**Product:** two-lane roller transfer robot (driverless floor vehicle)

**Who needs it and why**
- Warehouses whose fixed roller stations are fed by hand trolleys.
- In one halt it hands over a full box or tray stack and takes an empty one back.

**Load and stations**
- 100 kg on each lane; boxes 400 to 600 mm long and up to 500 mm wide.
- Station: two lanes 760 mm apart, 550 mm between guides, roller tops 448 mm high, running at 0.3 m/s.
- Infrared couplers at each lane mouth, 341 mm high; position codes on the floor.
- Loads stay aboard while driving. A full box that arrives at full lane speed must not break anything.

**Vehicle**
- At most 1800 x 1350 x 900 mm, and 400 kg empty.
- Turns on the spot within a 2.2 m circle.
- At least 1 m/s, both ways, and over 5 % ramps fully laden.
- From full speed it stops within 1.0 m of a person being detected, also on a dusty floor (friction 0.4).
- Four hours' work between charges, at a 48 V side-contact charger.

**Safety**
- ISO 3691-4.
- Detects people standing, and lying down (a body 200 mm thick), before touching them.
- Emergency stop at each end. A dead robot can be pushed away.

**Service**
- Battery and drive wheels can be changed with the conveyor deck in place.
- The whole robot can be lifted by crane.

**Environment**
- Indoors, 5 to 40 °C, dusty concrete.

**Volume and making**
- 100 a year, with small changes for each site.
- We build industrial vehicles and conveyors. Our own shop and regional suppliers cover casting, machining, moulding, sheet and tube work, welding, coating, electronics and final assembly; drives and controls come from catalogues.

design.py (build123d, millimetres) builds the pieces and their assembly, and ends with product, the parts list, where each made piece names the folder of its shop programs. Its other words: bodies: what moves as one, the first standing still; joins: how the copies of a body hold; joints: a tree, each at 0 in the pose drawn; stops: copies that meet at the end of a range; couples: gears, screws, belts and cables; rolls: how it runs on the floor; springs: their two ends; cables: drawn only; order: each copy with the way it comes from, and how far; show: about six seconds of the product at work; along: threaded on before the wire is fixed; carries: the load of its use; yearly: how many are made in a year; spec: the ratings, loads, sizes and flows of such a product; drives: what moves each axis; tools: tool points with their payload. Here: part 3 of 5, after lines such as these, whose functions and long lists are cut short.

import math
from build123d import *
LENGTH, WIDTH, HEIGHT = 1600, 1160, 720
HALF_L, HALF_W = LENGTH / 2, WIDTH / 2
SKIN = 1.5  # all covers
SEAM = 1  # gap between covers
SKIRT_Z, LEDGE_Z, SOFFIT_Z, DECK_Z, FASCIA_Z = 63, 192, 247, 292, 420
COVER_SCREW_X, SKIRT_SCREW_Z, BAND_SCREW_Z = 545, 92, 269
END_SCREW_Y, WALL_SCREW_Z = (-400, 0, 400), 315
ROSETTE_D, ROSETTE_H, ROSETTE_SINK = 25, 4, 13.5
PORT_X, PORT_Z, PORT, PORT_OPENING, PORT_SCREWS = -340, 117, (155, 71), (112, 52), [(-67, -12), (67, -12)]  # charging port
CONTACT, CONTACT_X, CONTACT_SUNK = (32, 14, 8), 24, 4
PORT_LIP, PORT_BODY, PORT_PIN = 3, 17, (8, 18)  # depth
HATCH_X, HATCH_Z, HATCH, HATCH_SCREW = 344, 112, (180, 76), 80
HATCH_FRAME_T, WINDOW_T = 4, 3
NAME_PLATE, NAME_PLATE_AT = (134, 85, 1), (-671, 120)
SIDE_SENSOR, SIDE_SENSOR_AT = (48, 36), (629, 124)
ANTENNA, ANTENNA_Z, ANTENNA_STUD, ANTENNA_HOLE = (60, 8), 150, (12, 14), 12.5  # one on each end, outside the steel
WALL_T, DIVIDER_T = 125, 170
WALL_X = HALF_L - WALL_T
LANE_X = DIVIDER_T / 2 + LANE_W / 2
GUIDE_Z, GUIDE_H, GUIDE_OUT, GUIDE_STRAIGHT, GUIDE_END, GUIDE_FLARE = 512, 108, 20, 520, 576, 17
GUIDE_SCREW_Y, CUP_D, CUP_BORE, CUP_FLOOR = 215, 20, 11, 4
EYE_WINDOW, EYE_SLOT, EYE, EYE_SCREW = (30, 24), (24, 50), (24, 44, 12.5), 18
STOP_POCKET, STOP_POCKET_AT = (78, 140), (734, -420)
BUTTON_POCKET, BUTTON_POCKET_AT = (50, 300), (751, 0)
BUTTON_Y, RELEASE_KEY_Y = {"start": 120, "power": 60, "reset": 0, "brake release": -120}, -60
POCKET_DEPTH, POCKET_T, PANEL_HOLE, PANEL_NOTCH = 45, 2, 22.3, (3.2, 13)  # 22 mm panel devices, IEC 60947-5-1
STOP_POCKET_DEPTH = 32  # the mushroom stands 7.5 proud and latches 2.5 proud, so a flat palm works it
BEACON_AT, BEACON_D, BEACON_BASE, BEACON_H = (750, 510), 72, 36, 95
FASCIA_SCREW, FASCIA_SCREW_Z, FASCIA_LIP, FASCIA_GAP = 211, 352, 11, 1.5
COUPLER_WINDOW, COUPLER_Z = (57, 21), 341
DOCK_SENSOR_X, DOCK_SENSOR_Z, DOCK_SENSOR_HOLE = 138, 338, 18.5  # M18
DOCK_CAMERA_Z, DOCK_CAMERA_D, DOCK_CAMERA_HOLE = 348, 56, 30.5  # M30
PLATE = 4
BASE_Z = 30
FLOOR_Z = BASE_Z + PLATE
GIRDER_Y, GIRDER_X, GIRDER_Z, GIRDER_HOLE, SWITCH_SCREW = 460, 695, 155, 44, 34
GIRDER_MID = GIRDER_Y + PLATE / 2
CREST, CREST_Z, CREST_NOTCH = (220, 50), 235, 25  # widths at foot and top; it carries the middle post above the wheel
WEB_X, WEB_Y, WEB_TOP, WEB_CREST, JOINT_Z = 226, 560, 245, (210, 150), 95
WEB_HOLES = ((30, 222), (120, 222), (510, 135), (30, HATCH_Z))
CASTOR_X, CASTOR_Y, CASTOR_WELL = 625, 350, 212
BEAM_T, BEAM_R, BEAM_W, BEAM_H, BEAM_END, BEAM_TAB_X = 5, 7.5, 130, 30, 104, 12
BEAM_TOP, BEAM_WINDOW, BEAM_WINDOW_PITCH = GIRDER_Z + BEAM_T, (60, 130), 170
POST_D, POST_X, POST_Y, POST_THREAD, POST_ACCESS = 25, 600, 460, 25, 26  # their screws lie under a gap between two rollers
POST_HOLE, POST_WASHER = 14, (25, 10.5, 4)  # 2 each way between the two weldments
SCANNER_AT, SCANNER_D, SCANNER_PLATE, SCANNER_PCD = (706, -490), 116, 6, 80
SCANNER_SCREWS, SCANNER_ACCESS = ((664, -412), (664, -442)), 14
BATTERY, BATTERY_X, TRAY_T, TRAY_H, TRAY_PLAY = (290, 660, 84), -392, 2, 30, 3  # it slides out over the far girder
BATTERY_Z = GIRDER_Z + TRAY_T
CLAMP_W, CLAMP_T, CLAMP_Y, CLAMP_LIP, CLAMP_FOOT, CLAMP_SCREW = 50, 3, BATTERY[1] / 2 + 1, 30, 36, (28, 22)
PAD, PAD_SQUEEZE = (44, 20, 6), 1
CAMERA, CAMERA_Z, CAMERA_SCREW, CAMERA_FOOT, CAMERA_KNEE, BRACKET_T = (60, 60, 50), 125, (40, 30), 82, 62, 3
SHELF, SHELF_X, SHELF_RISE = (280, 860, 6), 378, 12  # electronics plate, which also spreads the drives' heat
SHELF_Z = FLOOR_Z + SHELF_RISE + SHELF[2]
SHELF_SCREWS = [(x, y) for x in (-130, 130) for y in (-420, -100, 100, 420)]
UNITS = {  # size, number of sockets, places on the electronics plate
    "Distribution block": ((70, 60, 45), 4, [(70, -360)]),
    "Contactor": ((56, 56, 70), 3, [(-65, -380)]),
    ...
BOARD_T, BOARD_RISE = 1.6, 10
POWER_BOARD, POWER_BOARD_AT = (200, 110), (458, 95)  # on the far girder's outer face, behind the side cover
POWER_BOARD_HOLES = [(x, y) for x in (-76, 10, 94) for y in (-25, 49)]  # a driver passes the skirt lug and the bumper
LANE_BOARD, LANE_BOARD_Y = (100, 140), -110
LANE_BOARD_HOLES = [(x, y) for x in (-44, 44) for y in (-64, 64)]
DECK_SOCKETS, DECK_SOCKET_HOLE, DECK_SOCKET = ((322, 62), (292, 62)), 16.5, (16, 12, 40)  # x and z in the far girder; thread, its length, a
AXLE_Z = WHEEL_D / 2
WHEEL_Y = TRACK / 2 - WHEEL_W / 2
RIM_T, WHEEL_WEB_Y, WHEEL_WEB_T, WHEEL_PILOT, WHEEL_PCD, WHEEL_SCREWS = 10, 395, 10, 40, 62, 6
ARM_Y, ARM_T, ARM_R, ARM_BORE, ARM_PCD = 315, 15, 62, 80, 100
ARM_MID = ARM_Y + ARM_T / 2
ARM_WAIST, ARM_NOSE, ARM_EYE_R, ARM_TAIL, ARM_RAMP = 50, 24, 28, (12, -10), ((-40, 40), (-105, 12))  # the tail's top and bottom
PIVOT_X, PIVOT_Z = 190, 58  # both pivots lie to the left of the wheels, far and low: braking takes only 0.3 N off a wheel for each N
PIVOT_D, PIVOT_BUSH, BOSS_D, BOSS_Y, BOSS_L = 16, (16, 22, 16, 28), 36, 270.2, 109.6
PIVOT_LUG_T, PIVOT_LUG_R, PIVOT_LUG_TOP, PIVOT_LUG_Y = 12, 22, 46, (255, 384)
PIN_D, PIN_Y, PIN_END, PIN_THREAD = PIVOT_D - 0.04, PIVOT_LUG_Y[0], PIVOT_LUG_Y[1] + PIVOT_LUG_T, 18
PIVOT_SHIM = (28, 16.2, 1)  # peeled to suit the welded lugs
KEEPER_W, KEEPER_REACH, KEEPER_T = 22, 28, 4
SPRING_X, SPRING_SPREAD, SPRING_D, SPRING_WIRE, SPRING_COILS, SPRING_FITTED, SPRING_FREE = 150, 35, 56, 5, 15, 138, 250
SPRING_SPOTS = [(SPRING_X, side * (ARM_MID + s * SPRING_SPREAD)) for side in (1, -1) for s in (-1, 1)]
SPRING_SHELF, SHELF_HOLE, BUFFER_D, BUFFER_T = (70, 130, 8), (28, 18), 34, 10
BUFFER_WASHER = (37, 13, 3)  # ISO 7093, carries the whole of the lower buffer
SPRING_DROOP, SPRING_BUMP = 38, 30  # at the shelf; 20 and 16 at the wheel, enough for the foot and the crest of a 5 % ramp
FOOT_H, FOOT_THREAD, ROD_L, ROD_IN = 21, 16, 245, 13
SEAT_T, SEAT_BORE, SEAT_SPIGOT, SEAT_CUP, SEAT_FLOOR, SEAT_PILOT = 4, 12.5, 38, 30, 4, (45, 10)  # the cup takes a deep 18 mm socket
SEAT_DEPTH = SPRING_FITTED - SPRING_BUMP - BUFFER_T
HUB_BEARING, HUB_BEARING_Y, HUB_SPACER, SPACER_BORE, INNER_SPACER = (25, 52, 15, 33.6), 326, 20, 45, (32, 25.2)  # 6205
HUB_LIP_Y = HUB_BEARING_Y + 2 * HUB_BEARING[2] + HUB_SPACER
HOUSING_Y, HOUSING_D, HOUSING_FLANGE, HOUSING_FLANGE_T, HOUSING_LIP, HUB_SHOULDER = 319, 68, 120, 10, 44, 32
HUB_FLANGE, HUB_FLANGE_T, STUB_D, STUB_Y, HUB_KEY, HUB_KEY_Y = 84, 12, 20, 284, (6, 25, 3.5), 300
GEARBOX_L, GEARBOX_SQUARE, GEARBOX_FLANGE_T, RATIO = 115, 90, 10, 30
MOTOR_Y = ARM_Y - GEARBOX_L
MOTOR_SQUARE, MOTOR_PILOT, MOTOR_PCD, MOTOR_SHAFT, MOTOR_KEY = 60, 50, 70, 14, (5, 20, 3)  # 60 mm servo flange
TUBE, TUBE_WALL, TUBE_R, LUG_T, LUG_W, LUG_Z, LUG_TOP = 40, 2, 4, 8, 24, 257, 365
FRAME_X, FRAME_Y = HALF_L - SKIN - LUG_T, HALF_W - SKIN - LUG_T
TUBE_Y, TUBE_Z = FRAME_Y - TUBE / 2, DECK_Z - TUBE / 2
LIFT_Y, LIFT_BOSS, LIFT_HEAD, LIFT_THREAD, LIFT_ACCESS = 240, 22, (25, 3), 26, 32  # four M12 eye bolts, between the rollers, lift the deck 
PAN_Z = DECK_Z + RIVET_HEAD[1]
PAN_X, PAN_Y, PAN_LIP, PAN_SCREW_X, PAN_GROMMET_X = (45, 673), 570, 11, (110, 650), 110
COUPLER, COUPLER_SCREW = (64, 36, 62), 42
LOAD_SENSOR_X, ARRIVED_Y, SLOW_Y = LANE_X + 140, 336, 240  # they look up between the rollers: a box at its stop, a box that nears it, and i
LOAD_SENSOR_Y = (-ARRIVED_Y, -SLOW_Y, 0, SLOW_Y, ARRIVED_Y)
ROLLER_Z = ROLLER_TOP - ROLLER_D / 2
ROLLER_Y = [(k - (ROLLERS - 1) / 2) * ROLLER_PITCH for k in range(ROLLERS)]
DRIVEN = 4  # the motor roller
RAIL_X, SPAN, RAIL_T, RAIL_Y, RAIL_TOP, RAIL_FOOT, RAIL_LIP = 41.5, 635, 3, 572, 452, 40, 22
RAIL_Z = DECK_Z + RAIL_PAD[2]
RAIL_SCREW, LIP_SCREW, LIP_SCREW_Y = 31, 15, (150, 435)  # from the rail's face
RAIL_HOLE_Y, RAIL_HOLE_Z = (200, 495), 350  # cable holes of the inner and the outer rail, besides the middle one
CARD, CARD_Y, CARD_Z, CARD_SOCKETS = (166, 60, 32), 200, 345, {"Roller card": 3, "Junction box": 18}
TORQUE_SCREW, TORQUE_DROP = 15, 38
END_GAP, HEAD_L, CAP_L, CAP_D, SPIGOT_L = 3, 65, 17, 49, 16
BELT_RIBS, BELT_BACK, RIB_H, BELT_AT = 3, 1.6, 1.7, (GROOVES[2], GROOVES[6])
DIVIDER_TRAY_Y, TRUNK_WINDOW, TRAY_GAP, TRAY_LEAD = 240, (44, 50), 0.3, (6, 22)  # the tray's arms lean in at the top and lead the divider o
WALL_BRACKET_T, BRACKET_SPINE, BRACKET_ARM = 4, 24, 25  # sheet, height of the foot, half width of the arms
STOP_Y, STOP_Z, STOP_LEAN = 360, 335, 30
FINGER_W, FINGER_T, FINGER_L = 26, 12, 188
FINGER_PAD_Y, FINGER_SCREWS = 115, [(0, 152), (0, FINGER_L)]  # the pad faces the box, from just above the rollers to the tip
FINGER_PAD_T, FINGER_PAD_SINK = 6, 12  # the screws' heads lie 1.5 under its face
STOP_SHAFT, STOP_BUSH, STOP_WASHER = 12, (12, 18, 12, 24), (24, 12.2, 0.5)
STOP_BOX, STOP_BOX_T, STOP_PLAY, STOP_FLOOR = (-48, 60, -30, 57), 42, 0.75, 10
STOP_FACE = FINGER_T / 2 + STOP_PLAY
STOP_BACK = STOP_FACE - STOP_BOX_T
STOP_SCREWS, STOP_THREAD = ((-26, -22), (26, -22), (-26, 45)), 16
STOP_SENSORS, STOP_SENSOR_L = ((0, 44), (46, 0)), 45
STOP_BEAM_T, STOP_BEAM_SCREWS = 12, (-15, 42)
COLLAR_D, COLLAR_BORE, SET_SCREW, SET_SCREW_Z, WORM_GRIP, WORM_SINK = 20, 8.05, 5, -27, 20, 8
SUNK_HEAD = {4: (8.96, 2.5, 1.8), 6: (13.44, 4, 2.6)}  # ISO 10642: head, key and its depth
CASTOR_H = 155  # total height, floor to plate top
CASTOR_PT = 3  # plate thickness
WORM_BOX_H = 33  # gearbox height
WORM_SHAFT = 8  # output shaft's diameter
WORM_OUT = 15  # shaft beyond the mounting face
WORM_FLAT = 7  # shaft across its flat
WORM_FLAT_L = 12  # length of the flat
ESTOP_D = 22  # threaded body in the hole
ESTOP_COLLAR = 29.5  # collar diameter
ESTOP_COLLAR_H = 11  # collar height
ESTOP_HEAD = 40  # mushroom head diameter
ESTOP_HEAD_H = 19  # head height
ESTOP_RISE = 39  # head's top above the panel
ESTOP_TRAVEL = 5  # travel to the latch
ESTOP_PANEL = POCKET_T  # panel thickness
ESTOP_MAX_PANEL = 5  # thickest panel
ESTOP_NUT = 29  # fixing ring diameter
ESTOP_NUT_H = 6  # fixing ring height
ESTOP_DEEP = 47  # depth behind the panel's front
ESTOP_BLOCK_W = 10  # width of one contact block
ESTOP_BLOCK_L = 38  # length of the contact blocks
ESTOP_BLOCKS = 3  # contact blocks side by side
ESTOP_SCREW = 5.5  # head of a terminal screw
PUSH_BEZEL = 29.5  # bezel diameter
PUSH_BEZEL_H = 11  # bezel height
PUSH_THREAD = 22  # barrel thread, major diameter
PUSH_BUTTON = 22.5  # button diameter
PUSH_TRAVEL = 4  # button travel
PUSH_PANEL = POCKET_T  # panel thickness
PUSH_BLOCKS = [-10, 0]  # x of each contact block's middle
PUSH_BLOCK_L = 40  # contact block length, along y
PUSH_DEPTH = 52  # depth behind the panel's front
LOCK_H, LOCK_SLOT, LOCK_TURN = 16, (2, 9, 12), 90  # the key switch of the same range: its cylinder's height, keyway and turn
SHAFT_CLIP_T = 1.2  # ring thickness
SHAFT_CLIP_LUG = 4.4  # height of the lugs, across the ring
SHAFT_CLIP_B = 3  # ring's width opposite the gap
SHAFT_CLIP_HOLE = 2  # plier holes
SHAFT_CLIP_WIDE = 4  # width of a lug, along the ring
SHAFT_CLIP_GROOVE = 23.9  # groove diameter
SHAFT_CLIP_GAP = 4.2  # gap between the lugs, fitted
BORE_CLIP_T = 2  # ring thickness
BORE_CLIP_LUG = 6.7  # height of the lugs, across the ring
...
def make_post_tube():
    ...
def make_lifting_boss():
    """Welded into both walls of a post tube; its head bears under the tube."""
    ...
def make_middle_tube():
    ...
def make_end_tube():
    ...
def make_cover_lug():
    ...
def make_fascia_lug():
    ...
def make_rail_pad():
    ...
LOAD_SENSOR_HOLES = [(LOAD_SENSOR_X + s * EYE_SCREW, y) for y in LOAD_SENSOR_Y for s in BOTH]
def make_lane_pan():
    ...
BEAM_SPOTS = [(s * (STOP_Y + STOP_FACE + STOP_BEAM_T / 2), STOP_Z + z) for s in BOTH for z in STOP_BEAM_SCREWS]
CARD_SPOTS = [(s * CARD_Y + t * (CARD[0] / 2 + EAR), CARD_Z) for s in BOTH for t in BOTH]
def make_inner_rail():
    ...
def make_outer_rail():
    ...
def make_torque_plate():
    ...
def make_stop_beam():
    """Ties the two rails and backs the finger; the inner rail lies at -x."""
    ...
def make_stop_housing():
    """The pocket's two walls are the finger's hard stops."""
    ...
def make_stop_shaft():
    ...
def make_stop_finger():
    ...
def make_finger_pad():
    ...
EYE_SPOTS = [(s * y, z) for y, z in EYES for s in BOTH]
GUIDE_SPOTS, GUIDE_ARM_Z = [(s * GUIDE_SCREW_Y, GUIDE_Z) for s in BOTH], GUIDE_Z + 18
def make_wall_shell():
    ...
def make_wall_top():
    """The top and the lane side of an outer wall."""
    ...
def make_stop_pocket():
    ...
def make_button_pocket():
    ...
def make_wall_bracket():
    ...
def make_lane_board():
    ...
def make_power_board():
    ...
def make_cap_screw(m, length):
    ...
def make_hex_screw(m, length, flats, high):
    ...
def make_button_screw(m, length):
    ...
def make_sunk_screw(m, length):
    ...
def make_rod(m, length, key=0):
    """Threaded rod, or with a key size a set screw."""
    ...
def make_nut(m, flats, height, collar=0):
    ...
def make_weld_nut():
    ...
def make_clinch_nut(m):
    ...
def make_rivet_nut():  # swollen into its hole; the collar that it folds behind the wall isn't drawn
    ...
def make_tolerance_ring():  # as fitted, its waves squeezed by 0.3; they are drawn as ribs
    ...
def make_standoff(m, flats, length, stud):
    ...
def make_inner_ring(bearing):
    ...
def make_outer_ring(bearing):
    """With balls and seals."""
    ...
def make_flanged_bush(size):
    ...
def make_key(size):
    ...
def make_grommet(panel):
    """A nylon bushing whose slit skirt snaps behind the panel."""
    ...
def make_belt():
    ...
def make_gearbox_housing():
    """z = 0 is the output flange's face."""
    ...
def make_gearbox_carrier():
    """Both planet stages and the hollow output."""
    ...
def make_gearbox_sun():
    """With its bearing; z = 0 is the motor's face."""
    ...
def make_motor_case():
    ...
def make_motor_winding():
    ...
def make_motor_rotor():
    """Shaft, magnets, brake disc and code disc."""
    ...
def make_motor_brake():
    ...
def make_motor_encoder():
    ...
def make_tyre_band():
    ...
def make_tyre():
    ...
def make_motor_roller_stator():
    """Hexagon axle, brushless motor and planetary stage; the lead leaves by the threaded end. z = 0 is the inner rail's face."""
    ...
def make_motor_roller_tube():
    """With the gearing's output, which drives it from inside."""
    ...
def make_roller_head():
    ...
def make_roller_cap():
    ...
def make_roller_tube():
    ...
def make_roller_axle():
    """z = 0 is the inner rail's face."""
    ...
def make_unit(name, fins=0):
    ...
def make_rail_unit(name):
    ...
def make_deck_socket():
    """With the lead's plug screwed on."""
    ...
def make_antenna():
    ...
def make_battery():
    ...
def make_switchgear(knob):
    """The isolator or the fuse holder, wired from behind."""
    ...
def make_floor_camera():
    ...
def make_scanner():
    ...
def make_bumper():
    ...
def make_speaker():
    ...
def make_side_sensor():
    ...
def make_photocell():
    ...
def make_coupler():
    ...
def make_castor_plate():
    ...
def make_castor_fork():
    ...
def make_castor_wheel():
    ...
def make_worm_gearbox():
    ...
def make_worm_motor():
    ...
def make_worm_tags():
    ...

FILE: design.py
def make_worm_shaft():
    with BuildPart() as shaft:
        with Locations((0, 0, (WORM_OUT - WORM_BOX_H) / 2)):
            Cylinder(WORM_SHAFT / 2, WORM_OUT + WORM_BOX_H)
        chamfer(shaft.edges().filter_by(GeomType.CIRCLE), 0.4)
        with Locations((WORM_FLAT, 0, WORM_OUT - WORM_FLAT_L / 2)):
            Box(WORM_SHAFT, WORM_SHAFT, WORM_FLAT_L, mode=Mode.SUBTRACT)
    return shaft.part


def make_estop_body():
    with BuildPart() as body:
        Cylinder(ESTOP_COLLAR / 2, ESTOP_COLLAR_H, align=UP)
        fillet(body.edges().group_by(Axis.Z)[-1], 1.2)
        Cylinder(ESTOP_D / 2, ESTOP_MAX_PANEL + ESTOP_NUT_H + 2, rotation=(180, 0, 0), align=UP)
        with Locations((0, 0, ESTOP_COLLAR_H)):
            Cylinder(0.41 * ESTOP_D + 0.15, 2 * ESTOP_TRAVEL + 2, mode=Mode.SUBTRACT)  # the head's stem slides here
    return body.part


def make_estop_head():
    with BuildPart() as head:
        with Locations((0, 0, ESTOP_RISE - ESTOP_HEAD_H / 2)):
            Cylinder(ESTOP_HEAD / 2, ESTOP_HEAD_H)
        fillet(head.edges().group_by(Axis.Z)[-1], 0.5 * ESTOP_HEAD_H)
        fillet(head.edges().group_by(Axis.Z)[0], 1.5)
        with Locations((0, 0, ESTOP_COLLAR_H - 0.8)):
            Cylinder(0.41 * ESTOP_D, ESTOP_RISE - ESTOP_COLLAR_H - 2, align=UP)
        with BuildSketch(Plane.XY.offset(ESTOP_RISE)):  # arrows that show the way to turn
            for a in (0, 120, 240):
                SlotArc(CenterArc((0, 0), 0.19 * ESTOP_HEAD, a, 60), 0.035 * ESTOP_HEAD)
                with Locations(Location((0.19 * ESTOP_HEAD * math.cos(math.radians(a)), 0.19 * ESTOP_HEAD * math.sin(math.radians(a)), 0), (0, 0, a + 30))):
                    RegularPolygon(0.07 * ESTOP_HEAD, 3)
        extrude(amount=-0.7, mode=Mode.SUBTRACT)
    return head.part


def make_estop_nut():
    with BuildPart() as nut:
        with Locations((0, 0, -ESTOP_PANEL - ESTOP_NUT_H / 2)):
            Cylinder(ESTOP_NUT / 2, ESTOP_NUT_H)
            with PolarLocations(ESTOP_NUT / 2, 12):
                Cylinder(0.05 * ESTOP_NUT, ESTOP_NUT_H, mode=Mode.SUBTRACT)
            Cylinder(ESTOP_D / 2, ESTOP_NUT_H, mode=Mode.SUBTRACT)
    return nut.part


def make_estop_contacts():
    top = -ESTOP_MAX_PANEL - ESTOP_NUT_H - 2
    with BuildPart() as contacts:
        with Locations((0, 0, top - 3)):
            Box(ESTOP_COLLAR, ESTOP_COLLAR, 6)  # coupling on the body's end
        fillet(contacts.edges().filter_by(Axis.Z), 2)
        with Locations((0, 0, (top - 6 - ESTOP_DEEP) / 2)):
            with GridLocations(ESTOP_BLOCK_W, 0, ESTOP_BLOCKS, 1):
                Box(ESTOP_BLOCK_W - 0.3, ESTOP_BLOCK_L, ESTOP_DEEP + top - 6)
        with GridLocations(ESTOP_BLOCK_W, ESTOP_BLOCK_L, ESTOP_BLOCKS, 2):
            with Locations((0, 0, 8 - ESTOP_DEEP)):
                Box(4.5, 12, 4.5, mode=Mode.SUBTRACT)  # the wire goes in at the block's end
        with GridLocations(ESTOP_BLOCK_W, ESTOP_BLOCK_L - 10, ESTOP_BLOCKS, 2):
            with Locations((0, 0, -ESTOP_DEEP)):
                Cylinder(ESTOP_SCREW / 2 + 0.5, 6, mode=Mode.SUBTRACT)
            with Locations((0, 0, 2.2 - ESTOP_DEEP)):
                Cylinder(ESTOP_SCREW / 2, 2.4)  # terminal screw, sunk
            with Locations((0, 0, 1 - ESTOP_DEEP)):
                Box(ESTOP_SCREW, 1, 1.6, mode=Mode.SUBTRACT)
    return contacts.part


def make_push_barrel():
    with BuildPart() as barrel:
        with Locations((0, 0, PUSH_BEZEL_H / 2)):
            Cylinder(PUSH_BEZEL / 2, PUSH_BEZEL_H)
        chamfer(barrel.edges().sort_by(Axis.Z)[-1], 2.2)
        with Locations((0, 0, -9)):
            Cylinder(PUSH_THREAD / 2, 18)
        with Locations((0, 0, 1)):
            Cylinder(PUSH_BUTTON / 2 + 0.15, 20, align=UP, mode=Mode.SUBTRACT)
        with Locations((0, PUSH_THREAD / 2, -0.8)):
            Box(3, 2.4, 1.6)  # key for the notch in the panel
    return barrel.part


def make_push_button():
    with BuildPart() as button:
        with Locations((0, 0, 1.2 + PUSH_TRAVEL)):
            Cylinder(PUSH_BUTTON / 2, PUSH_BEZEL_H - 1.2 - PUSH_TRAVEL, align=UP)
        fillet(button.edges().sort_by(Axis.Z)[-1], 0.8)
    return button.part


def make_key_lock():
    """The key stays with the fitter."""
    with BuildPart() as lock:
        revolve(turned((0, 1.2), (PUSH_BUTTON, 1.2), (PUSH_BUTTON, LOCK_H - 2), (PUSH_BUTTON - 4, LOCK_H), (0, LOCK_H)))
        with Locations((0, 0, LOCK_H)):
            Box(*LOCK_SLOT, align=DOWN, mode=Mode.SUBTRACT)
    return lock.part


def make_push_nut():
    with BuildPart() as nut:
        with BuildSketch(Plane.XY.offset(-PUSH_PANEL)):
            Circle(14)
            with PolarLocations(14, 12):
                Circle(1, mode=Mode.SUBTRACT)  # grips for the ring spanner
            Circle(PUSH_THREAD / 2 + 0.05, mode=Mode.SUBTRACT)
        extrude(amount=-5)
    return nut.part


def make_push_blocks():
    with BuildPart() as blocks:
        with BuildSketch(Plane.XY.offset(-14)):
            RectangleRounded(30, PUSH_BLOCK_L, 2)  # collar that clips on the barrel
        extrude(amount=-10)
        with Locations((0, 0, -14)):
            Cylinder(PUSH_THREAD / 2 + 0.05, 8, mode=Mode.SUBTRACT)
        with Locations(*[(x, 0, -12 - PUSH_DEPTH / 2) for x in PUSH_BLOCKS]):
            Box(9.6, PUSH_BLOCK_L - 2, PUSH_DEPTH - 24)
        with Locations(*[(x, s * (PUSH_BLOCK_L / 2 - 6), -PUSH_DEPTH) for x in PUSH_BLOCKS for s in (-1, 1)]):
            Cylinder(3.3, 8, mode=Mode.SUBTRACT)  # terminal screws
        with Locations(*[(x, s * (PUSH_BLOCK_L / 2 - 6), -PUSH_DEPTH + 3) for x in PUSH_BLOCKS for s in (-1, 1)]):
            Cylinder(2.8, 2.4)
            Box(6, 0.8, 1.2, align=DOWN, mode=Mode.SUBTRACT)
    return blocks.part

def make_shaft_clip_ring():
    inner = SHAFT_CLIP_GROOVE / 2  # it sits on the groove's floor
    across = SHAFT_CLIP_GAP / 2 + SHAFT_CLIP_WIDE / 2  # from the middle to a plier hole
    with BuildPart() as ring:
        with BuildSketch() as flat:
            with Locations((0, 0.2 * SHAFT_CLIP_B)):
                Circle(inner + 0.8 * SHAFT_CLIP_B)  # off centre: the ring thins towards its lugs
            with Locations((-across, -0.6 * inner), (across, -0.6 * inner)):
                Rectangle(SHAFT_CLIP_WIDE, inner + SHAFT_CLIP_LUG, align=(Align.CENTER, Align.MAX))
            Circle(inner + SHAFT_CLIP_LUG, mode=Mode.INTERSECT)
            Circle(inner, mode=Mode.SUBTRACT)
            Rectangle(SHAFT_CLIP_GAP, inner + 2 * SHAFT_CLIP_LUG, align=(Align.CENTER, Align.MAX), mode=Mode.SUBTRACT)
            fillet(flat.vertices(), 0.15 * SHAFT_CLIP_B)
            down = math.sqrt((inner + SHAFT_CLIP_LUG - SHAFT_CLIP_HOLE) ** 2 - across**2)
            with Locations((-across, -down), (across, -down)):
                Circle(SHAFT_CLIP_HOLE / 2, mode=Mode.SUBTRACT)  # for the pliers
        extrude(amount=SHAFT_CLIP_T)
    return ring.part


def make_bore_clip_ring():
    outer = BORE_CLIP_GROOVE / 2  # it presses on the groove's floor
    reach, across = outer - BORE_CLIP_LUG + BORE_CLIP_HOLE, BORE_CLIP_GAP / 2 + BORE_CLIP_HOLE  # a plier hole from the middle of the ring, and of the gap
    turn = math.asin(across / reach)
    with BuildPart() as ring:
        with BuildSketch() as flat:
            Circle(outer + BORE_CLIP_B)
            with Locations((0, -0.2 * BORE_CLIP_B)):
                Circle(outer - 0.8 * BORE_CLIP_B, mode=Mode.SUBTRACT)  # off centre: the ring thins towards its lugs
            with Locations(Location((0, 0, 0), (0, 0, math.degrees(turn)))):
                with Locations((-BORE_CLIP_GAP / 4, -outer)):
                    Rectangle(2 * BORE_CLIP_HOLE + BORE_CLIP_GAP / 2, 2 * BORE_CLIP_LUG)
            mirror(about=Plane.YZ)
            Circle(outer, mode=Mode.INTERSECT)
            Rectangle(BORE_CLIP_GAP, 2 * outer, align=(Align.CENTER, Align.MAX), mode=Mode.SUBTRACT)
            fillet(flat.vertices(), 0.2 * BORE_CLIP_B)
            with Locations(*[(side * across, -reach * math.cos(turn)) for side in (-1, 1)]):
                Circle(BORE_CLIP_HOLE / 2, mode=Mode.SUBTRACT)  # for the pliers
        extrude(amount=BORE_CLIP_T)
    return ring.part


def make_cable_lug():
    with BuildPart() as lug:
        with BuildSketch():
            SlotCenterPoint((0, -6), (0, 0), 11)
        extrude(amount=1)
        Hole(5.3 / 2)
        with Locations((0, -16, 4)):
            Cylinder(4, 12, rotation=(90, 0, 0))
    return lug.part


# ---------------------------------------------------------------- where the copies stand
def facing(origin, normal):
    """A place with its z along a level normal, and its y up."""
    return Location(Plane(origin, x_dir=Z.cross(normal), z_dir=normal))


def twice(*places):
    """These places, then the same after half a turn about Z."""
    return [turn * place for turn in (Rot(0, 0, 0), Rot(0, 0, 180)) for place in places]


def on(places, spots, z=0, turn=Rot(0, 0, 0)):
    """Spots on each of the places, at the height z."""
    return [place * Pos(x, y, z) * turn for place in places for x, y in spots]


def on_axle(y, x=0, z=AXLE_Z):
    return facing((x, y, z), Y)


def mirrored(x, z):
    """A place on an axis of the far drive, with its z outward, and the same on the near drive."""
    return [facing((x, 0, z), s * Y) for s in (1, -1)]


def either_side(y, t, x=0, z=AXLE_Z):
    """For a flat piece from y to y + t on the far drive; on the near drive it lies the same way round."""
    return [on_axle(y, x, z), on_axle(-y - t, x, z)]


def on_roller(y, z=0):
    return facing((RAIL_X + z, y, ROLLER_Z), X)


def in_keyseat(d, z, key):
    return Location(Plane((0, d / 2 - key[2], z), x_dir=Z, z_dir=Y))


HERE, FLIP, MIDDLE = [Pos(0, 0, 0)], Rot(180, 0, 0), [(0, 0)]
AXLES, PIVOTS, ENDS = mirrored(0, AXLE_Z), mirrored(-PIVOT_X, PIVOT_Z), twice(Pos(0, 0, 0))
TAIL_Z = AXLE_Z + ARM_TAIL[0]
SPRING_Z = TAIL_Z + SPRING_SHELF[2]
CASTORS = on(HERE, grid(2 * CASTOR_X, 2 * CASTOR_Y), CASTOR_H)
SCANNERS = on(ENDS, [SCANNER_AT], BEAM_TOP)
SHELF_AT = [Pos(SHELF_X, 0, SHELF_Z)]
POWER_BOARDS = [facing((POWER_BOARD_AT[0], GIRDER_Y + PLATE + BOARD_RISE, POWER_BOARD_AT[1]), Y)]
LANE_BOARDS = on(ENDS, [(0, LANE_BOARD_Y)], RAIL_TOP + RAIL_T + BOARD_RISE)
SWITCHGEAR = twice(facing((-HATCH_X, GIRDER_Y + PLATE, HATCH_Z), Y))
STOP_SOCKETS = [facing((x, GIRDER_Y + PLATE, z), Y) for x, z in DECK_SOCKETS]
SIDES, END_FACES = twice(facing((0, -HALF_W, 0), -Y)), twice(facing((HALF_L, 0, 0), X))
PORTS, HATCHES = on(SIDES, [(PORT_X, PORT_Z)]), on(SIDES, [(HATCH_X, HATCH_Z)])
ANTENNAS = on(END_FACES, [(0, ANTENNA_Z)])
FASCIA_SCREW_X = [s * LANE_X + t * FASCIA_SCREW for s in BOTH for t in BOTH]
SIDE_SCREWS = [(s * COVER_SCREW_X, z) for z in (SKIRT_SCREW_Z, BAND_SCREW_Z) for s in BOTH] + [(x, FASCIA_SCREW_Z) for x in FASCIA_SCREW_X]
END_SCREWS = [(y, z) for z in (SKIRT_SCREW_Z, BAND_SCREW_Z, WALL_SCREW_Z) for y in END_SCREW_Y]
ROSETTES = twice(*on(SIDES[:1], SIDE_SCREWS), *on(END_FACES[:1], END_SCREWS))
POSTS = opposite([(POST_X, s * POST_Y) for s in BOTH])
CLAMPS = [Pos(BATTERY_X, 0, BATTERY_Z) * end for end in ENDS]
RAIL_SCREWS = on(ENDS, [(x, s * TUBE_Y) for x in RAIL_SCREW_X for s in BOTH], RAIL_Z + RAIL_T)
COUPLERS = twice(Pos(LANE_X, -TUBE_Y, PAN_Z + SKIN), Pos(LANE_X, TUBE_Y, PAN_Z + SKIN) * Rot(0, 0, 180))
FOLLOWERS = twice(*[on_roller(y) for k, y in enumerate(ROLLER_Y) if k != DRIVEN])
MOTOR_ROLLERS = twice(on_roller(ROLLER_Y[DRIVEN]))
RAIL_BACKS = twice(facing((RAIL_X + SPAN + RAIL_T, 0, 0), X))
CARDS, HUBS = on(RAIL_BACKS, [(CARD_Y, CARD_Z)]), on(RAIL_BACKS, [(-CARD_Y, CARD_Z)])
STOPS = twice(facing((LANE_X, -STOP_Y, STOP_Z), -Y), facing((LANE_X, STOP_Y, STOP_Z), Y))
LEANS = (0, 0, 0, STOP_LEAN)
FINGERS = [place * Rot(0, 0, -lean) for place, lean in zip(STOPS, LEANS)]
FINGER_PADS = on(FINGERS, MIDDLE, -FINGER_T / 2, Rot(0, 180, 0))
POCKET_Z, STOP_POCKET_Z = HEIGHT - SKIN - POCKET_DEPTH, HEIGHT - SKIN - STOP_POCKET_DEPTH
ESTOPS = on(ENDS, [STOP_POCKET_AT], STOP_POCKET_Z + POCKET_T)
PANELS = on(ENDS, [BUTTON_POCKET_AT], POCKET_Z + POCKET_T)
BUTTONS, RELEASE_KEYS = on(PANELS, [(0, y) for y in BUTTON_Y.values()]), on(PANELS, [(0, RELEASE_KEY_Y)])
CAPS = dict(zip(BUTTON_Y, ("Button cap", "Power cap", "Reset cap", "Release cap")))
BEACONS = on(ENDS, [BEACON_AT], HEIGHT)
CUPS = twice(*on([facing((WALL_X, 0, 0), -X), facing((DIVIDER_T / 2, 0, 0), X)], GUIDE_SPOTS))
DOCK_SENSORS = on(SIDES, [(s * (LANE_X + DOCK_SENSOR_X), DOCK_SENSOR_Z) for s in BOTH])
DOCK_CAMERAS = on(SIDES, [(0, DOCK_CAMERA_Z)])
PHOTOCELLS = on(RAIL_BACKS, EYE_SPOTS, WALL_BRACKET_T - RAIL_T)
TORQUE_SPOTS = [(s * TORQUE_SCREW, -TORQUE_DROP) for s in BOTH]
LIP_SPOTS = [(RAIL_X + SPAN + LIP_SCREW, s * y) for y in LIP_SCREW_Y for s in BOTH]
TRAY_SPOTS = [(RAIL_X - LIP_SCREW, s * LIP_SCREW_Y[0]) for s in BOTH]


AT = {
    "Base plate": [Pos(0, 0, BASE_Z)],
    "Girder": twice(facing((0, GIRDER_Y + PLATE, 0), -Y)),
    "Cross web": twice(facing((WEB_X, 0, 0), X)),
    "Castor beam": on(ENDS, [(CASTOR_X, 0)], GIRDER_Z),
    "Bumper carrier": on(ENDS, MIDDLE, BASE_Z),
    "Skirt lug": twice(*[facing((s * COVER_SCREW_X, SKIN - HALF_W, 0), -X) for s in BOTH], *[facing((HALF_L - SKIN, y, 0), -Y) for y in END_SCREW_Y]),
    "Pivot lug": [place for y in PIVOT_LUG_Y for place in either_side(y, PIVOT_LUG_T, -PIVOT_X, PIVOT_Z)],
    "Middle post": on(ENDS, [(0, GIRDER_MID)], CREST_Z - CREST_NOTCH),
    "Short post": on(HERE, POSTS, BEAM_TOP),
    "Spring foot": on(HERE, SPRING_SPOTS, FLOOR_Z),
    "Battery tray": [Pos(BATTERY_X, 0, GIRDER_Z)],
    "Girder grommet": twice(facing((HATCH_X, GIRDER_Y, HATCH_Z), -Y)),
    "Web grommet": on(twice(facing((WEB_X + PLATE, 0, 0), X)), [(s * y, z) for s in BOTH for y, z in WEB_HOLES]),
    "Bumper": ENDS,
    "Castor plate": on(CASTORS, MIDDLE, 0, Rot(0, 0, 90)),
    **dict.fromkeys(["Castor fork", "Castor wheel"], CASTORS),
    "Castor screw": on(CASTORS, CASTOR_HOLES, -CASTOR_PT, FLIP),
    "Castor nut": on(CASTORS, CASTOR_HOLES, BEAM_T),
    "Swing arm": either_side(ARM_Y, ARM_T),
    "Pivot boss": on(PIVOTS, MIDDLE, BOSS_Y),
    "Spring shelf": on(HERE, [(SPRING_X, ARM_MID), (SPRING_X, -ARM_MID)], TAIL_Z),
    "Pivot bush": [pivot * seat for pivot in PIVOTS for seat in (Pos(0, 0, BOSS_Y) * FLIP, Pos(0, 0, BOSS_Y + BOSS_L))],
    "Pivot pin": on(PIVOTS, MIDDLE, PIN_END, FLIP),
    "Pivot shim": on(PIVOTS, MIDDLE, PIVOT_LUG_Y[1] - PIVOT_SHIM[2]),
    "Pin keeper": either_side(PIN_Y - KEEPER_T, KEEPER_T, -PIVOT_X, PIVOT_Z),
    "Pivot screw": on(PIVOTS, MIDDLE, PIN_Y - KEEPER_T, FLIP),
    "Keeper screw": on(PIVOTS, [(0, KEEPER_REACH)], PIN_Y - KEEPER_T, FLIP),
    **dict.fromkeys(["Hub housing", "Hub shaft"], AXLES),
    **dict.fromkeys(["Hub bearing inner", "Hub bearing outer"], twice(on_axle(HUB_BEARING_Y), on_axle(HUB_LIP_Y - HUB_BEARING[2]))),
    **dict.fromkeys(["Bearing spacer", "Inner spacer"], on(AXLES, MIDDLE, HUB_BEARING_Y + HUB_BEARING[2])),
    "Bore circlip": on(AXLES, MIDDLE, HUB_BEARING_Y - BORE_CLIP_T),
    "Shaft circlip": on(AXLES, MIDDLE, HUB_BEARING_Y - SHAFT_CLIP_T),
    "Hub key": [axle * in_keyseat(STUB_D, HUB_KEY_Y, HUB_KEY) for axle in AXLES],
    "Housing screw": on(AXLES, ring_of(ARM_PCD, 4), ARM_Y + ARM_T + HOUSING_FLANGE_T),
    **dict.fromkeys(["Wheel centre", "Tyre band", "Tyre"], on(AXLES, MIDDLE, WHEEL_Y)),
    "Wheel screw": on(AXLES, ring_of(WHEEL_PCD, WHEEL_SCREWS, 30), WHEEL_WEB_Y + WHEEL_WEB_T),
    **dict.fromkeys(["Gearbox housing", "Gearbox carrier"], on(AXLES, MIDDLE, ARM_Y)),
    "Gearbox screw": on(AXLES, ring_of(ARM_PCD, 4, 45), ARM_Y - GEARBOX_FLANGE_T, FLIP),
    **dict.fromkeys(["Gearbox sun", "Motor case", "Motor winding", "Motor rotor", "Motor brake", "Motor encoder"], on(AXLES, MIDDLE, MOTOR_Y)),
    "Motor key": [axle * in_keyseat(MOTOR_SHAFT, MOTOR_Y + 18, MOTOR_KEY) for axle in AXLES],
    "Motor screw": on(AXLES, ring_of(MOTOR_PCD, 4, 45), MOTOR_Y - 7, FLIP),
    "Spring rod": on(HERE, SPRING_SPOTS, FLOOR_Z + FOOT_H - ROD_IN + ROD_L),
    "Rod nut": on(HERE, SPRING_SPOTS, FLOOR_Z + FOOT_H),
    "Buffer washer": on(HERE, SPRING_SPOTS, TAIL_Z - SPRING_DROOP - BUFFER_T - BUFFER_WASHER[2]),
    "Buffer": [Pos(*spot, z) for side in (SPRING_SPOTS[:2], SPRING_SPOTS[2:]) for z in (TAIL_Z - SPRING_DROOP - BUFFER_T, SPRING_Z + SPRING_BUMP) for spot in side],
    "Wheel spring": on(HERE, SPRING_SPOTS, SPRING_Z),
    "Spring seat": on(HERE, SPRING_SPOTS, SPRING_Z + SPRING_FITTED),
    "Preload nut": on(HERE, SPRING_SPOTS, SPRING_Z + SPRING_FITTED - SEAT_DEPTH + SEAT_FLOOR),
    "Battery": CLAMPS[:1],
    "Battery clamp": CLAMPS,
    "Battery pad": on(CLAMPS, [(0, CLAMP_Y - CLAMP_LIP + PAD[1] / 2 + 2)], BATTERY[2] - PAD_SQUEEZE),
    "Clamp screw": on(CLAMPS, CLAMP_SPOTS, CLAMP_T),
    "Clamp nut": on(CLAMPS, CLAMP_SPOTS, -TRAY_T, FLIP),
    "Plate standoff": on(SHELF_AT, SHELF_SCREWS, FLOOR_Z - SHELF_Z),
    "Electronics plate": on(SHELF_AT, MIDDLE, -SHELF[2]),
    "Plate screw": on(SHELF_AT, SHELF_SCREWS),
    **{name: on(SHELF_AT, spots) for name, (_, _, spots) in UNITS.items()},
    "Unit screw": on(SHELF_AT, [spot for name in UNITS for spot in ear_spots(name)], 2),
    "Power board": POWER_BOARDS,
    "Lane board": LANE_BOARDS,
    "Board standoff": on(POWER_BOARDS, POWER_BOARD_HOLES, -BOARD_RISE) + on(LANE_BOARDS, LANE_BOARD_HOLES, -BOARD_RISE),
    "Board screw": on(POWER_BOARDS, POWER_BOARD_HOLES, BOARD_T) + on(LANE_BOARDS, LANE_BOARD_HOLES, BOARD_T),
    "Deck socket": STOP_SOCKETS,
    "Deck socket nut": on(STOP_SOCKETS, MIDDLE, -PLATE, FLIP),
    "Fuse holder": SWITCHGEAR[:1],
    "Isolator": SWITCHGEAR[1:],
    "Switchgear screw": on(SWITCHGEAR, opposite([(SWITCH_SCREW, 0)]), 4),
    "Camera bracket": [Pos(0, 0, FLOOR_Z)],
    "Floor camera": [Pos(0, 0, CAMERA_Z)],
    "Camera screw": on([facing((CAMERA[0] / 2 + BRACKET_T, 0, CAMERA_Z), X)], grid(*CAMERA_SCREW)),
    "Camera foot screw": on(HERE, [(CAMERA_FOOT, s * CAMERA_SCREW[0] / 2) for s in BOTH], FLOOR_Z + BRACKET_T),
    "Scanner bracket": SCANNERS,
    "Scanner": on(SCANNERS, MIDDLE, SCANNER_PLATE),
    "Scanner screw": on(SCANNERS, SCANNER_HOLES, 0, FLIP),
    "Scanner bracket screw": on(ENDS, SCANNER_SCREWS, BEAM_TOP + SCANNER_PLATE),
    **dict.fromkeys(["Side cover", "Side band", "End skirt", "End ledge", "End neck", "Corner facet", "Corner step", "End band", "End soffit", "Wall shell", "Wall top"], ENDS),
    "Ledge tongue": on(ENDS, MIDDLE, LEDGE_Z + SEAM - SKIN),
    "Facet window": twice(Location(FACET_PLANE.offset(-SKIN - WINDOW_T))),
    "Side sensor": on(SIDES, [SIDE_SENSOR_AT]),
    "Antenna": ANTENNAS,
    "Antenna nut": on(ANTENNAS, MIDDLE, -SKIN, FLIP),
    "Name plate": on(SIDES[:1], [NAME_PLATE_AT]),
    "Hatch frame": on(HATCHES, MIDDLE, -SKIN - HATCH_FRAME_T),
    "Hatch": on(HATCHES, MIDDLE, -SKIN),
    "Hatch screw": on(HATCHES, opposite([(HATCH_SCREW, 0)])),
    "Port frame": on(PORTS, MIDDLE, -SKIN - HATCH_FRAME_T),
    "Port plate": on(PORTS, MIDDLE, -SKIN),
    "Port screw": on(PORTS, PORT_SCREWS, PORT_LIP),
    "Charging block": PORTS[:1],
    "Charging contact": on(PORTS[:1], opposite([(CONTACT_X, 0)]), PORT_LIP - CONTACT_SUNK - CONTACT[2]),
    "Contact sleeve": on(PORTS[:1], opposite([(CONTACT_X, 0)]), -PORT_BODY),
    "Cable lug": on(PORTS[:1], opposite([(CONTACT_X, 0)]), -PORT_BODY, Rot(0, 180, 0)),
    "Contact screw": on(PORTS[:1], opposite([(CONTACT_X, 0)]), -PORT_BODY - 1, FLIP),
    "Speaker": PORTS[1:],
    "Rosette": ROSETTES,
    "Cover screw": on(ROSETTES, MIDDLE, ROSETTE_H),
    "Long tube": on(ENDS, [(0, -TUBE_Y)], TUBE_Z),
    "Post tube": on(ENDS, [(POST_X, 0)], TUBE_Z, Rot(0, 0, 90)),
    "Middle tube": on(HERE, MIDDLE, TUBE_Z, Rot(0, 0, 90)),
    "End tube": on(ENDS, [(FRAME_X - TUBE / 2, 0)], TUBE_Z, Rot(0, 0, 90)),
    "Cover lug": twice(*on(SIDES[:1], [(s * COVER_SCREW_X, 0) for s in BOTH], -SKIN), *on(END_FACES[:1], [(y, 0) for y in END_SCREW_Y], -SKIN)),
    "Fascia lug": on(SIDES, [(x, 0) for x in FASCIA_SCREW_X], -SKIN),
    "Lifting boss": on(ENDS, [(POST_X, s * LIFT_Y) for s in BOTH], DECK_Z - TUBE),
    "Rail pad": on(ENDS, [(x, -TUBE_Y) for x in RAIL_PAD_X], DECK_Z),
    "Post washer": on(HERE, POSTS, DECK_Z - TUBE + TUBE_WALL),
    "Post screw": on(HERE, POSTS, DECK_Z - TUBE + TUBE_WALL + POST_WASHER[2]),
    "Rivet nut": on(ENDS, [(s * x, -TUBE_Y) for x in PAN_SCREWS for s in BOTH], DECK_Z),
    "Lane pan": on(ENDS, MIDDLE, PAN_Z),
    "Pan grommet": on(ENDS, [(PAN_GROMMET_X, 0)], PAN_Z + SKIN),
    "Pan screw": on(ENDS, [(x, s * TUBE_Y) for x in PAN_SCREW_X for s in BOTH], PAN_Z + SKIN),
    "Pan nut": on(ENDS, LOAD_SENSOR_HOLES, PAN_Z, FLIP),
    "Load sensor": on(ENDS, [(LOAD_SENSOR_X, y) for y in LOAD_SENSOR_Y], PAN_Z + SKIN + EYE[2], FLIP * Rot(0, 0, 90)),
    "Load sensor screw": on(ENDS, LOAD_SENSOR_HOLES, PAN_Z + SKIN + EYE[2]),
    "Optical coupler": COUPLERS,
    "Coupler screw": on(COUPLERS, opposite([(COUPLER_SCREW, 0)]), 2),
    "Inner rail": twice(Pos(RAIL_X, 0, 0) * Rot(0, 0, 180)),
    "Outer rail": twice(Pos(RAIL_X + SPAN, 0, 0)),
    "Rail washer": RAIL_SCREWS,
    "Rail screw": on(RAIL_SCREWS, MIDDLE, 1.6),
    "Rail grommet": twice(*[facing((x, y, RAIL_HOLE_Z), X) for x, out in zip((RAIL_X, RAIL_X + SPAN + RAIL_T), RAIL_HOLE_Y) for y in (-out, 0, out)]),
    "Rail nut": twice(*on(HERE, TRAY_SPOTS + LIP_SPOTS, RAIL_TOP - RAIL_T, FLIP), *on(MOTOR_ROLLERS[:1], TORQUE_SPOTS, SPAN, FLIP)),
    "Card nut": on(RAIL_BACKS, CARD_SPOTS, -RAIL_T, FLIP),
    "Roller tube": on(FOLLOWERS, MIDDLE, END_GAP + HEAD_L),
    **dict.fromkeys(["Roller head", "Roller axle"], FOLLOWERS),
    "Roller cap": on(FOLLOWERS, MIDDLE, SPAN, FLIP),
    "Axle screw": [place * end for place in FOLLOWERS for end in (Pos(0, 0, -RAIL_T) * FLIP, Pos(0, 0, SPAN + RAIL_T))],
    **dict.fromkeys(["Motor roller stator", "Motor roller head"], MOTOR_ROLLERS),
    "Motor roller tube": on(MOTOR_ROLLERS, MIDDLE, END_GAP + HEAD_L),
    "Motor roller cap": on(MOTOR_ROLLERS, MIDDLE, SPAN, FLIP),
    "Belt": twice(*[on_roller(y, BELT_AT[k % 2]) for k, y in enumerate(ROLLER_Y[:-1])]),
    "Torque plate": on(MOTOR_ROLLERS, MIDDLE, SPAN + RAIL_T),
    "Torque screw": on(MOTOR_ROLLERS, TORQUE_SPOTS, SPAN + 2 * RAIL_T),
    "Axle nut": on(MOTOR_ROLLERS, MIDDLE, SPAN + 2 * RAIL_T),
    "Roller card": CARDS,
    "Junction box": HUBS,
    "Card screw": on(RAIL_BACKS, CARD_SPOTS, 2),
    "Stop beam": [place * Pos(0, 0, STOP_FACE + STOP_BEAM_T / 2) * Rot(0, 180 * (k % 2), 0) for k, place in enumerate(STOPS)],
    "Beam screw": twice(*on([facing((RAIL_X - RAIL_T, 0, 0), -X), RAIL_BACKS[0]], BEAM_SPOTS)),
    "Stop housing": STOPS,
    "Stop bush": [place * seat for place in STOPS for seat in (Pos(0, 0, -STOP_FACE - STOP_FLOOR) * FLIP, Pos(0, 0, STOP_FACE + STOP_BEAM_T))],
    "Stop screw": on(STOPS, STOP_SCREWS, STOP_FACE + STOP_BEAM_T),
    **dict.fromkeys(["Stop gearbox", "Stop motor", "Stop motor tags"], on(STOPS, MIDDLE, STOP_BACK)),
    "Stop motor screw": on(STOPS, WORM_SCREWS, STOP_BACK + WORM_GRIP),
    "Stop motor shaft": on(FINGERS, MIDDLE, STOP_BACK),
    **dict.fromkeys(["Stop shaft", "Tolerance ring", "Stop finger"], FINGERS),
    "Finger pad": FINGER_PADS,
    "Pad screw": on(FINGER_PADS, FINGER_SCREWS, FINGER_PAD_T - (FINGER_PAD_SINK - SUNK_HEAD[4][0]) / 2),
    "Set screw": [place * Location(face_at((WORM_FLAT - WORM_SHAFT / 2 + 6, 0, SET_SCREW_Z), X)) for place in FINGERS],
    "Finger washer": [place * Pos(0, 0, z) for place in STOPS for z in (-STOP_FACE, STOP_FACE - STOP_WASHER[2])],
    "Stop sensor": on(STOPS, STOP_SENSORS, -STOP_FACE),
    "Sensor nut": on(STOPS, STOP_SENSORS, STOP_BACK, FLIP),
    "Wall bracket": on(ENDS, [(RAIL_X + SPAN, 0)]),
    "Wall bracket screw": on(ENDS, LIP_SPOTS, RAIL_TOP + WALL_BRACKET_T),
    "Photocell": PHOTOCELLS,
    "Photocell screw": on(PHOTOCELLS, opposite([(0, EYE_SCREW)]), EYE[2]),
    "Stop pocket": on(ENDS, [STOP_POCKET_AT], STOP_POCKET_Z),
    "Button pocket": on(ENDS, [BUTTON_POCKET_AT], POCKET_Z),
    **dict.fromkeys(["Emergency stop body", "Emergency stop head", "Emergency stop nut", "Emergency stop contacts"], ESTOPS),
    **dict.fromkeys(["Button barrel", "Button nut", "Button contacts"], BUTTONS),
    **{cap: on(PANELS, [(0, BUTTON_Y[job])]) for job, cap in CAPS.items()},
    **dict.fromkeys(["Key switch barrel", "Key switch lock", "Key switch nut", "Key switch contacts"], RELEASE_KEYS),
    **dict.fromkeys(["Beacon base", "Beacon lens"], BEACONS),
    "Beacon nut": on(BEACONS, MIDDLE, -SKIN, FLIP),
    "Divider tray": HERE,
    "Tray screw": on(ENDS, TRAY_SPOTS, RAIL_TOP + RAIL_T),
    "Divider hood": HERE,
    "Divider side": ENDS[1:],
    "Divider end": SIDES,
    "Reflector": on(twice(facing((DIVIDER_T / 2, 0, 0), X)), EYE_SPOTS),
    "Docking camera": DOCK_CAMERAS,
    "Docking camera nut": on(DOCK_CAMERAS, MIDDLE, -SKIN, FLIP),
    "Guide": twice(Pos(WALL_X - GUIDE_OUT, 0, GUIDE_Z), Pos(DIVIDER_T / 2 + GUIDE_OUT, 0, GUIDE_Z) * Rot(0, 0, 180)),
    "Guide cup": CUPS,
    "Guide screw": on(CUPS, MIDDLE, CUP_FLOOR),
    "Guide nut": [cup * Pos(0, 0, -SKIN - t) * FLIP for cup, t in zip(CUPS, 2 * (2 * [WALL_BRACKET_T] + 2 * [TRAY_GAP + RAIL_T]))],
    "Right fascia": on(ENDS, [(LANE_X, -HALF_W)]),
    "Left fascia": on(ENDS, [(-LANE_X, -HALF_W)]),
    "Fascia window": on(SIDES, [(s * LANE_X, COUPLER_Z) for s in BOTH], -SKIN - WINDOW_T),
    "Docking sensor": DOCK_SENSORS,
    "Docking sensor nut": on(DOCK_SENSORS, MIDDLE, -SKIN, FLIP),
}


def copies(name, piece):
    return [place * piece for place in AT[name]]


if __name__ == "__main__":
    assembly = Compound(children=[
        *copies("Base plate", make_base_plate()),  # Base plate
        *copies("Girder", make_girder()),  # Girder
        *copies("Cross web", make_cross_web()),  # Cross web
        *copies("Castor beam", make_castor_beam()),  # Castor beam
        *copies("Bumper carrier", make_bumper_carrier()),  # Bumper carrier
        *copies("Skirt lug", make_skirt_lug()),  # Skirt lug
        *copies("Pivot lug", make_pivot_lug()),  # Pivot lug
        *copies("Middle post", make_middle_post()),  # Middle post
        *copies("Short post", make_short_post()),  # Short post
        *copies("Spring foot", make_spring_foot()),  # Spring foot
        *copies("Battery tray", make_battery_tray()),  # Battery tray
        *copies("Girder grommet", make_grommet(PLATE)),  # Girder grommet
        *copies("Web grommet", make_grommet(PLATE)),  # Web grommet
        *copies("Bumper", make_bumper()),  # Bumper
        *copies("Castor plate", make_castor_plate()),  # Castor plate
        *copies("Castor fork", make_castor_fork()),  # Castor fork
        *copies("Castor wheel", make_castor_wheel()),  # Castor wheel
        *copies("Castor screw", make_cap_screw(8, 16)),  # Castor screw
        *copies("Castor nut", make_weld_nut()),  # Castor nut
        *copies("Swing arm", make_swing_arm()),  # Swing arm
        *copies("Pivot boss", make_pivot_boss()),  # Pivot boss
        *copies("Spring shelf", make_spring_shelf()),  # Spring shelf
        *copies("Pivot bush", make_flanged_bush(PIVOT_BUSH)),  # Pivot bush
        *copies("Pivot pin", make_pivot_pin()),  # Pivot pin
        *copies("Pivot shim", sleeve(*PIVOT_SHIM)),  # Pivot shim
        *copies("Pin keeper", make_pin_keeper()),  # Pin keeper
        *copies("Pivot screw", make_cap_screw(8, 20)),  # Pivot screw
        *copies("Keeper screw", make_cap_screw(6, 16)),  # Keeper screw

        *copies("Hub housing", make_hub_housing()),  # Hub housing
        *copies("Hub shaft", make_hub_shaft()),  # Hub shaft
        *copies("Hub bearing inner", make_inner_ring(HUB_BEARING)),  # Hub bearing inner
        *copies("Hub bearing outer", make_outer_ring(HUB_BEARING)),  # Hub bearing outer
        *copies("Bearing spacer", make_bearing_spacer()),  # Bearing spacer
        *copies("Inner spacer", make_inner_spacer()),  # Inner spacer
        *copies("Bore circlip", make_bore_clip_ring()),  # Bore circlip
        *copies("Shaft circlip", make_shaft_clip_ring()),  # Shaft circlip
        *copies("Hub key", make_key(HUB_KEY)),  # Hub key
        *copies("Housing screw", make_cap_screw(8, 20)),  # Housing screw
        *copies("Wheel centre", make_wheel_centre()),  # Wheel centre
        *copies("Tyre band", make_tyre_band()),  # Tyre band
        *copies("Tyre", make_tyre()),  # Tyre
        *copies("Wheel screw", make_cap_screw(8, 20)),  # Wheel screw
        *copies("Gearbox housing", make_gearbox_housing()),  # Gearbox housing
        *copies("Gearbox carrier", make_gearbox_carrier()),  # Gearbox carrier
        *copies("Gearbox screw", make_cap_screw(6, 20)),  # Gearbox screw
        *copies("Gearbox sun", make_gearbox_sun()),  # Gearbox sun
        *copies("Motor case", make_motor_case()),  # Motor case
        *copies("Motor winding", make_motor_winding()),  # Motor winding
        *copies("Motor rotor", make_motor_rotor()),  # Motor rotor
        *copies("Motor brake", make_motor_brake()),  # Motor brake
        *copies("Motor encoder", make_motor_encoder()),  # Motor encoder
        *copies("Motor key", make_key(MOTOR_KEY)),  # Motor key
        *copies("Motor screw", make_cap_screw(5, 16)),  # Motor screw
        *copies("Spring rod", make_rod(12, ROD_L)),  # Spring rod
        *copies("Rod nut", make_nut(12, 18, 6)),  # Rod nut
        *copies("Buffer washer", sleeve(*BUFFER_WASHER)),  # Buffer washer
        *copies("Buffer", make_buffer()),  # Buffer
        *copies("Wheel spring", make_wheel_spring()),  # Wheel spring
        *copies("Spring seat", make_spring_seat()),  # Spring seat
        *copies("Preload nut", make_nut(12, 18, 10.8, 3.6)),  # Preload nut
        *copies("Battery", make_battery()),  # Battery
        *copies("Battery clamp", make_battery_clamp()),  # Battery clamp
        *copies("Battery pad", make_battery_pad()),  # Battery pad
        *copies("Clamp screw", make_cap_screw(5, 10)),  # Clamp screw
        *copies("Clamp nut", make_clinch_nut(5)),  # Clamp nut
        *copies("Plate standoff", make_standoff(4, 7, SHELF_RISE, 6)),  # Plate standoff
        *copies("Electronics plate", make_electronics_plate()),  # Electronics plate
        *copies("Plate screw", make_button_screw(4, 12)),  # Plate screw
        *copies("Distribution block", make_unit("Distribution block")),  # Distribution block
        *copies("Contactor", make_unit("Contactor")),  # Contactor
        *copies("Drive fuse block", make_unit("Drive fuse block")),  # Drive fuse block
        *copies("Precharge unit", make_unit("Precharge unit")),  # Precharge unit
        *copies("Servo drive", make_unit("Servo drive", fins=6)),  # Servo drive
        *copies("Converter", make_unit("Converter", fins=14)),  # Converter
        *copies("Safety controller", make_unit("Safety controller")),  # Safety controller
        *copies("Standby pack", make_unit("Standby pack")),  # Standby pack
        *copies("Main controller", make_unit("Main controller", fins=12)),  # Main controller
        *copies("Unit screw", make_cap_screw(4, 8)),  # Unit screw
        *copies("Power board", make_power_board()),  # Power board
        *copies("Lane board", make_lane_board()),  # Lane board
        *copies("Board standoff", make_standoff(3, 5.5, BOARD_RISE, 6)),  # Board standoff
        *copies("Board screw", make_button_screw(3, 6)),  # Board screw
        *copies("Deck socket", make_deck_socket()),  # Deck socket
        *copies("Deck socket nut", make_nut(16, 19, 3)),  # Deck socket nut
        *copies("Fuse holder", make_switchgear(knob=False)),  # Fuse holder
        *copies("Isolator", make_switchgear(knob=True)),  # Isolator
        *copies("Switchgear screw", make_cap_screw(4, 8)),  # Switchgear screw
        *copies("Camera bracket", make_camera_bracket()),  # Camera bracket
        *copies("Floor camera", make_floor_camera()),  # Floor camera
        *copies("Camera screw", make_cap_screw(4, 8)),  # Camera screw
        *copies("Camera foot screw", make_cap_screw(4, 8)),  # Camera foot screw
        *copies("Scanner bracket", make_scanner_bracket()),  # Scanner bracket
        *copies("Scanner", make_scanner()),  # Scanner
        *copies("Scanner screw", make_cap_screw(5, 12)),  # Scanner screw
        *copies("Scanner bracket screw", make_cap_screw(5, 12)),  # Scanner bracket screw
        *copies("Side cover", make_side_cover()),  # Side cover
        *copies("Side band", make_side_band()),  # Side band
        *copies("End skirt", make_end_skirt()),  # End skirt
        *copies("End ledge", make_end_ledge()),  # End ledge
        *copies("End neck", make_end_neck()),  # End neck
        *copies("Corner facet", make_corner_facet()),  # Corner facet
        *copies("Corner step", make_corner_step()),  # Corner step
        *copies("End band", make_end_band()),  # End band
        *copies("End soffit", make_end_soffit()),  # End soffit
        *copies("Wall shell", make_wall_shell()),  # Wall shell
        *copies("Wall top", make_wall_top()),  # Wall top
        *copies("Ledge tongue", make_ledge_tongue()),  # Ledge tongue
        *copies("Facet window", make_facet_window()),  # Facet window
        *copies("Side sensor", make_side_sensor()),  # Side sensor
        *copies("Antenna", make_antenna()),  # Antenna
        *copies("Antenna nut", make_nut(12, 17, 4)),  # Antenna nut
        *copies("Name plate", make_name_plate()),  # Name plate
        *copies("Hatch frame", make_hatch_frame()),  # Hatch frame
        *copies("Hatch", make_hatch()),  # Hatch
        *copies("Hatch screw", make_button_screw(4, 6)),  # Hatch screw
        *copies("Port frame", make_port_frame()),  # Port frame
        *copies("Port plate", make_port_plate()),  # Port plate
        *copies("Port screw", make_button_screw(4, 10)),  # Port screw
        *copies("Charging block", make_charging_block()),  # Charging block
        *copies("Charging contact", make_charging_contact()),  # Charging contact
        *copies("Contact sleeve", make_contact_sleeve()),  # Contact sleeve
        *copies("Cable lug", make_cable_lug()),  # Cable lug
        *copies("Contact screw", make_cap_screw(5, 16)),  # Contact screw
        *copies("Speaker", make_speaker()),  # Speaker
        *copies("Rosette", make_rosette()),  # Rosette
        *copies("Cover screw", make_sunk_screw(6, 12)),  # Cover screw
        *copies("Long tube", make_long_tube()),  # Long tube
        *copies("Post tube", make_post_tube()),  # Post tube
        *copies("Middle tube", make_middle_tube()),  # Middle tube
        *copies("End tube", make_end_tube()),  # End tube
        *copies("Cover lug", make_cover_lug()),  # Cover lug
        *copies("Fascia lug", make_fascia_lug()),  # Fascia lug
        *copies("Lifting boss", make_lifting_boss()),  # Lifting boss
        *copies("Rail pad", make_rail_pad()),  # Rail pad
        *copies("Post washer", sleeve(*POST_WASHER)),  # Post washer
        *copies("Post screw", make_cap_screw(10, 25)),  # Post screw
        *copies("Rivet nut", make_rivet_nut()),  # Rivet nut
        *copies("Lane pan", make_lane_pan()),  # Lane pan
        *copies("Pan grommet", make_grommet(SKIN)),  # Pan grommet
        *copies("Pan screw", make_button_screw(4, 12)),  # Pan screw
        *copies("Pan nut", make_clinch_nut(3)),  # Pan nut
        *copies("Load sensor", make_photocell()),  # Load sensor
        *copies("Load sensor screw", make_cap_screw(3, 16)),  # Load sensor screw
        *copies("Optical coupler", make_coupler()),  # Optical coupler
        *copies("Coupler screw", make_cap_screw(4, 16)),  # Coupler screw
        *copies("Inner rail", make_inner_rail()),  # Inner rail
        *copies("Outer rail", make_outer_rail()),  # Outer rail
        *copies("Rail washer", sleeve(16, 8.4, 1.6)),  # Rail washer
        *copies("Rail screw", make_cap_screw(8, 16)),  # Rail screw
        *copies("Rail grommet", make_grommet(RAIL_T)),  # Rail grommet
        *copies("Rail nut", make_clinch_nut(5)),  # Rail nut
        *copies("Card nut", make_clinch_nut(4)),  # Card nut
        *copies("Roller tube", make_roller_tube()),  # Roller tube
        *copies("Roller head", make_roller_head()),  # Roller head
        *copies("Roller axle", make_roller_axle()),  # Roller axle
        *copies("Roller cap", make_roller_cap()),  # Roller cap
        *copies("Axle screw", make_hex_screw(8, 16, 13, 5.3)),  # Axle screw
        *copies("Motor roller stator", make_motor_roller_stator()),  # Motor roller stator
        *copies("Motor roller head", make_roller_head()),  # Motor roller head
        *copies("Motor roller tube", make_motor_roller_tube()),  # Motor roller tube
        *copies("Motor roller cap", make_roller_cap()),  # Motor roller cap
        *copies("Belt", make_belt()),  # Belt
        *copies("Torque plate", make_torque_plate()),  # Torque plate
        *copies("Torque screw", make_cap_screw(5, 10)),  # Torque screw
        *copies("Axle nut", make_nut(10, 16, 5)),  # Axle nut
        *copies("Roller card", make_rail_unit("Roller card")),  # Roller card
        *copies("Junction box", make_rail_unit("Junction box")),  # Junction box
        *copies("Card screw", make_cap_screw(4, 8)),  # Card screw
        *copies("Stop beam", make_stop_beam()),  # Stop beam
        *copies("Beam screw", make_cap_screw(6, 16)),  # Beam screw
        *copies("Stop housing", make_stop_housing()),  # Stop housing
        *copies("Stop bush", make_flanged_bush(STOP_BUSH)),  # Stop bush
        *copies("Stop screw", make_cap_screw(6, 25)),  # Stop screw
        *copies("Stop gearbox", make_worm_gearbox()),  # Stop gearbox
        *copies("Stop motor", make_worm_motor()),  # Stop motor
        *copies("Stop motor tags", make_worm_tags()),  # Stop motor tags
        *copies("Stop motor screw", make_cap_screw(4, 25)),  # Stop motor screw
        *copies("Stop motor shaft", make_worm_shaft()),  # Stop motor shaft
        *copies("Stop shaft", make_stop_shaft()),  # Stop shaft
        *copies("Tolerance ring", make_tolerance_ring()),  # Tolerance ring
        *copies("Stop finger", make_stop_finger()),  # Stop finger
        *copies("Finger pad", make_finger_pad()),  # Finger pad
        *copies("Pad screw", make_sunk_screw(4, 12)),  # Pad screw
        *copies("Set screw", make_rod(SET_SCREW, 6, 2.5)),  # Set screw
        *copies("Finger washer", sleeve(*STOP_WASHER)),  # Finger washer
        *copies("Stop sensor", make_rod(8, STOP_SENSOR_L)),  # Stop sensor
        *copies("Sensor nut", make_nut(8, 13, 4)),  # Sensor nut
        *copies("Wall bracket", make_wall_bracket()),  # Wall bracket
        *copies("Wall bracket screw", make_cap_screw(5, 10)),  # Wall bracket screw
        *copies("Photocell", make_photocell()),  # Photocell
        *copies("Photocell screw", make_cap_screw(3, 16)),  # Photocell screw
        *copies("Stop pocket", make_stop_pocket()),  # Stop pocket
        *copies("Button pocket", make_button_pocket()),  # Button pocket
        *copies("Emergency stop body", make_estop_body()),  # Emergency stop body
        *copies("Emergency stop head", make_estop_head()),  # Emergency stop head
        *copies("Emergency stop nut", make_estop_nut()),  # Emergency stop nut
        *copies("Emergency stop contacts", make_estop_contacts()),  # Emergency stop contacts
        *copies("Button barrel", make_push_barrel()),  # Button barrel
        *copies("Button cap", make_push_button()),  # Button cap
        *copies("Power cap", make_push_button()),  # Power cap
        *copies("Reset cap", make_push_button()),  # Reset cap
        *copies("Release cap", make_push_button()),  # Release cap
        *copies("Button nut", make_push_nut()),  # Button nut
        *copies("Button contacts", make_push_blocks()),  # Button contacts
        *copies("Key switch barrel", make_push_barrel()),  # Key switch barrel
        *copies("Key switch lock", make_key_lock()),  # Key switch lock
        *copies("Key switch nut", make_push_nut()),  # Key switch nut
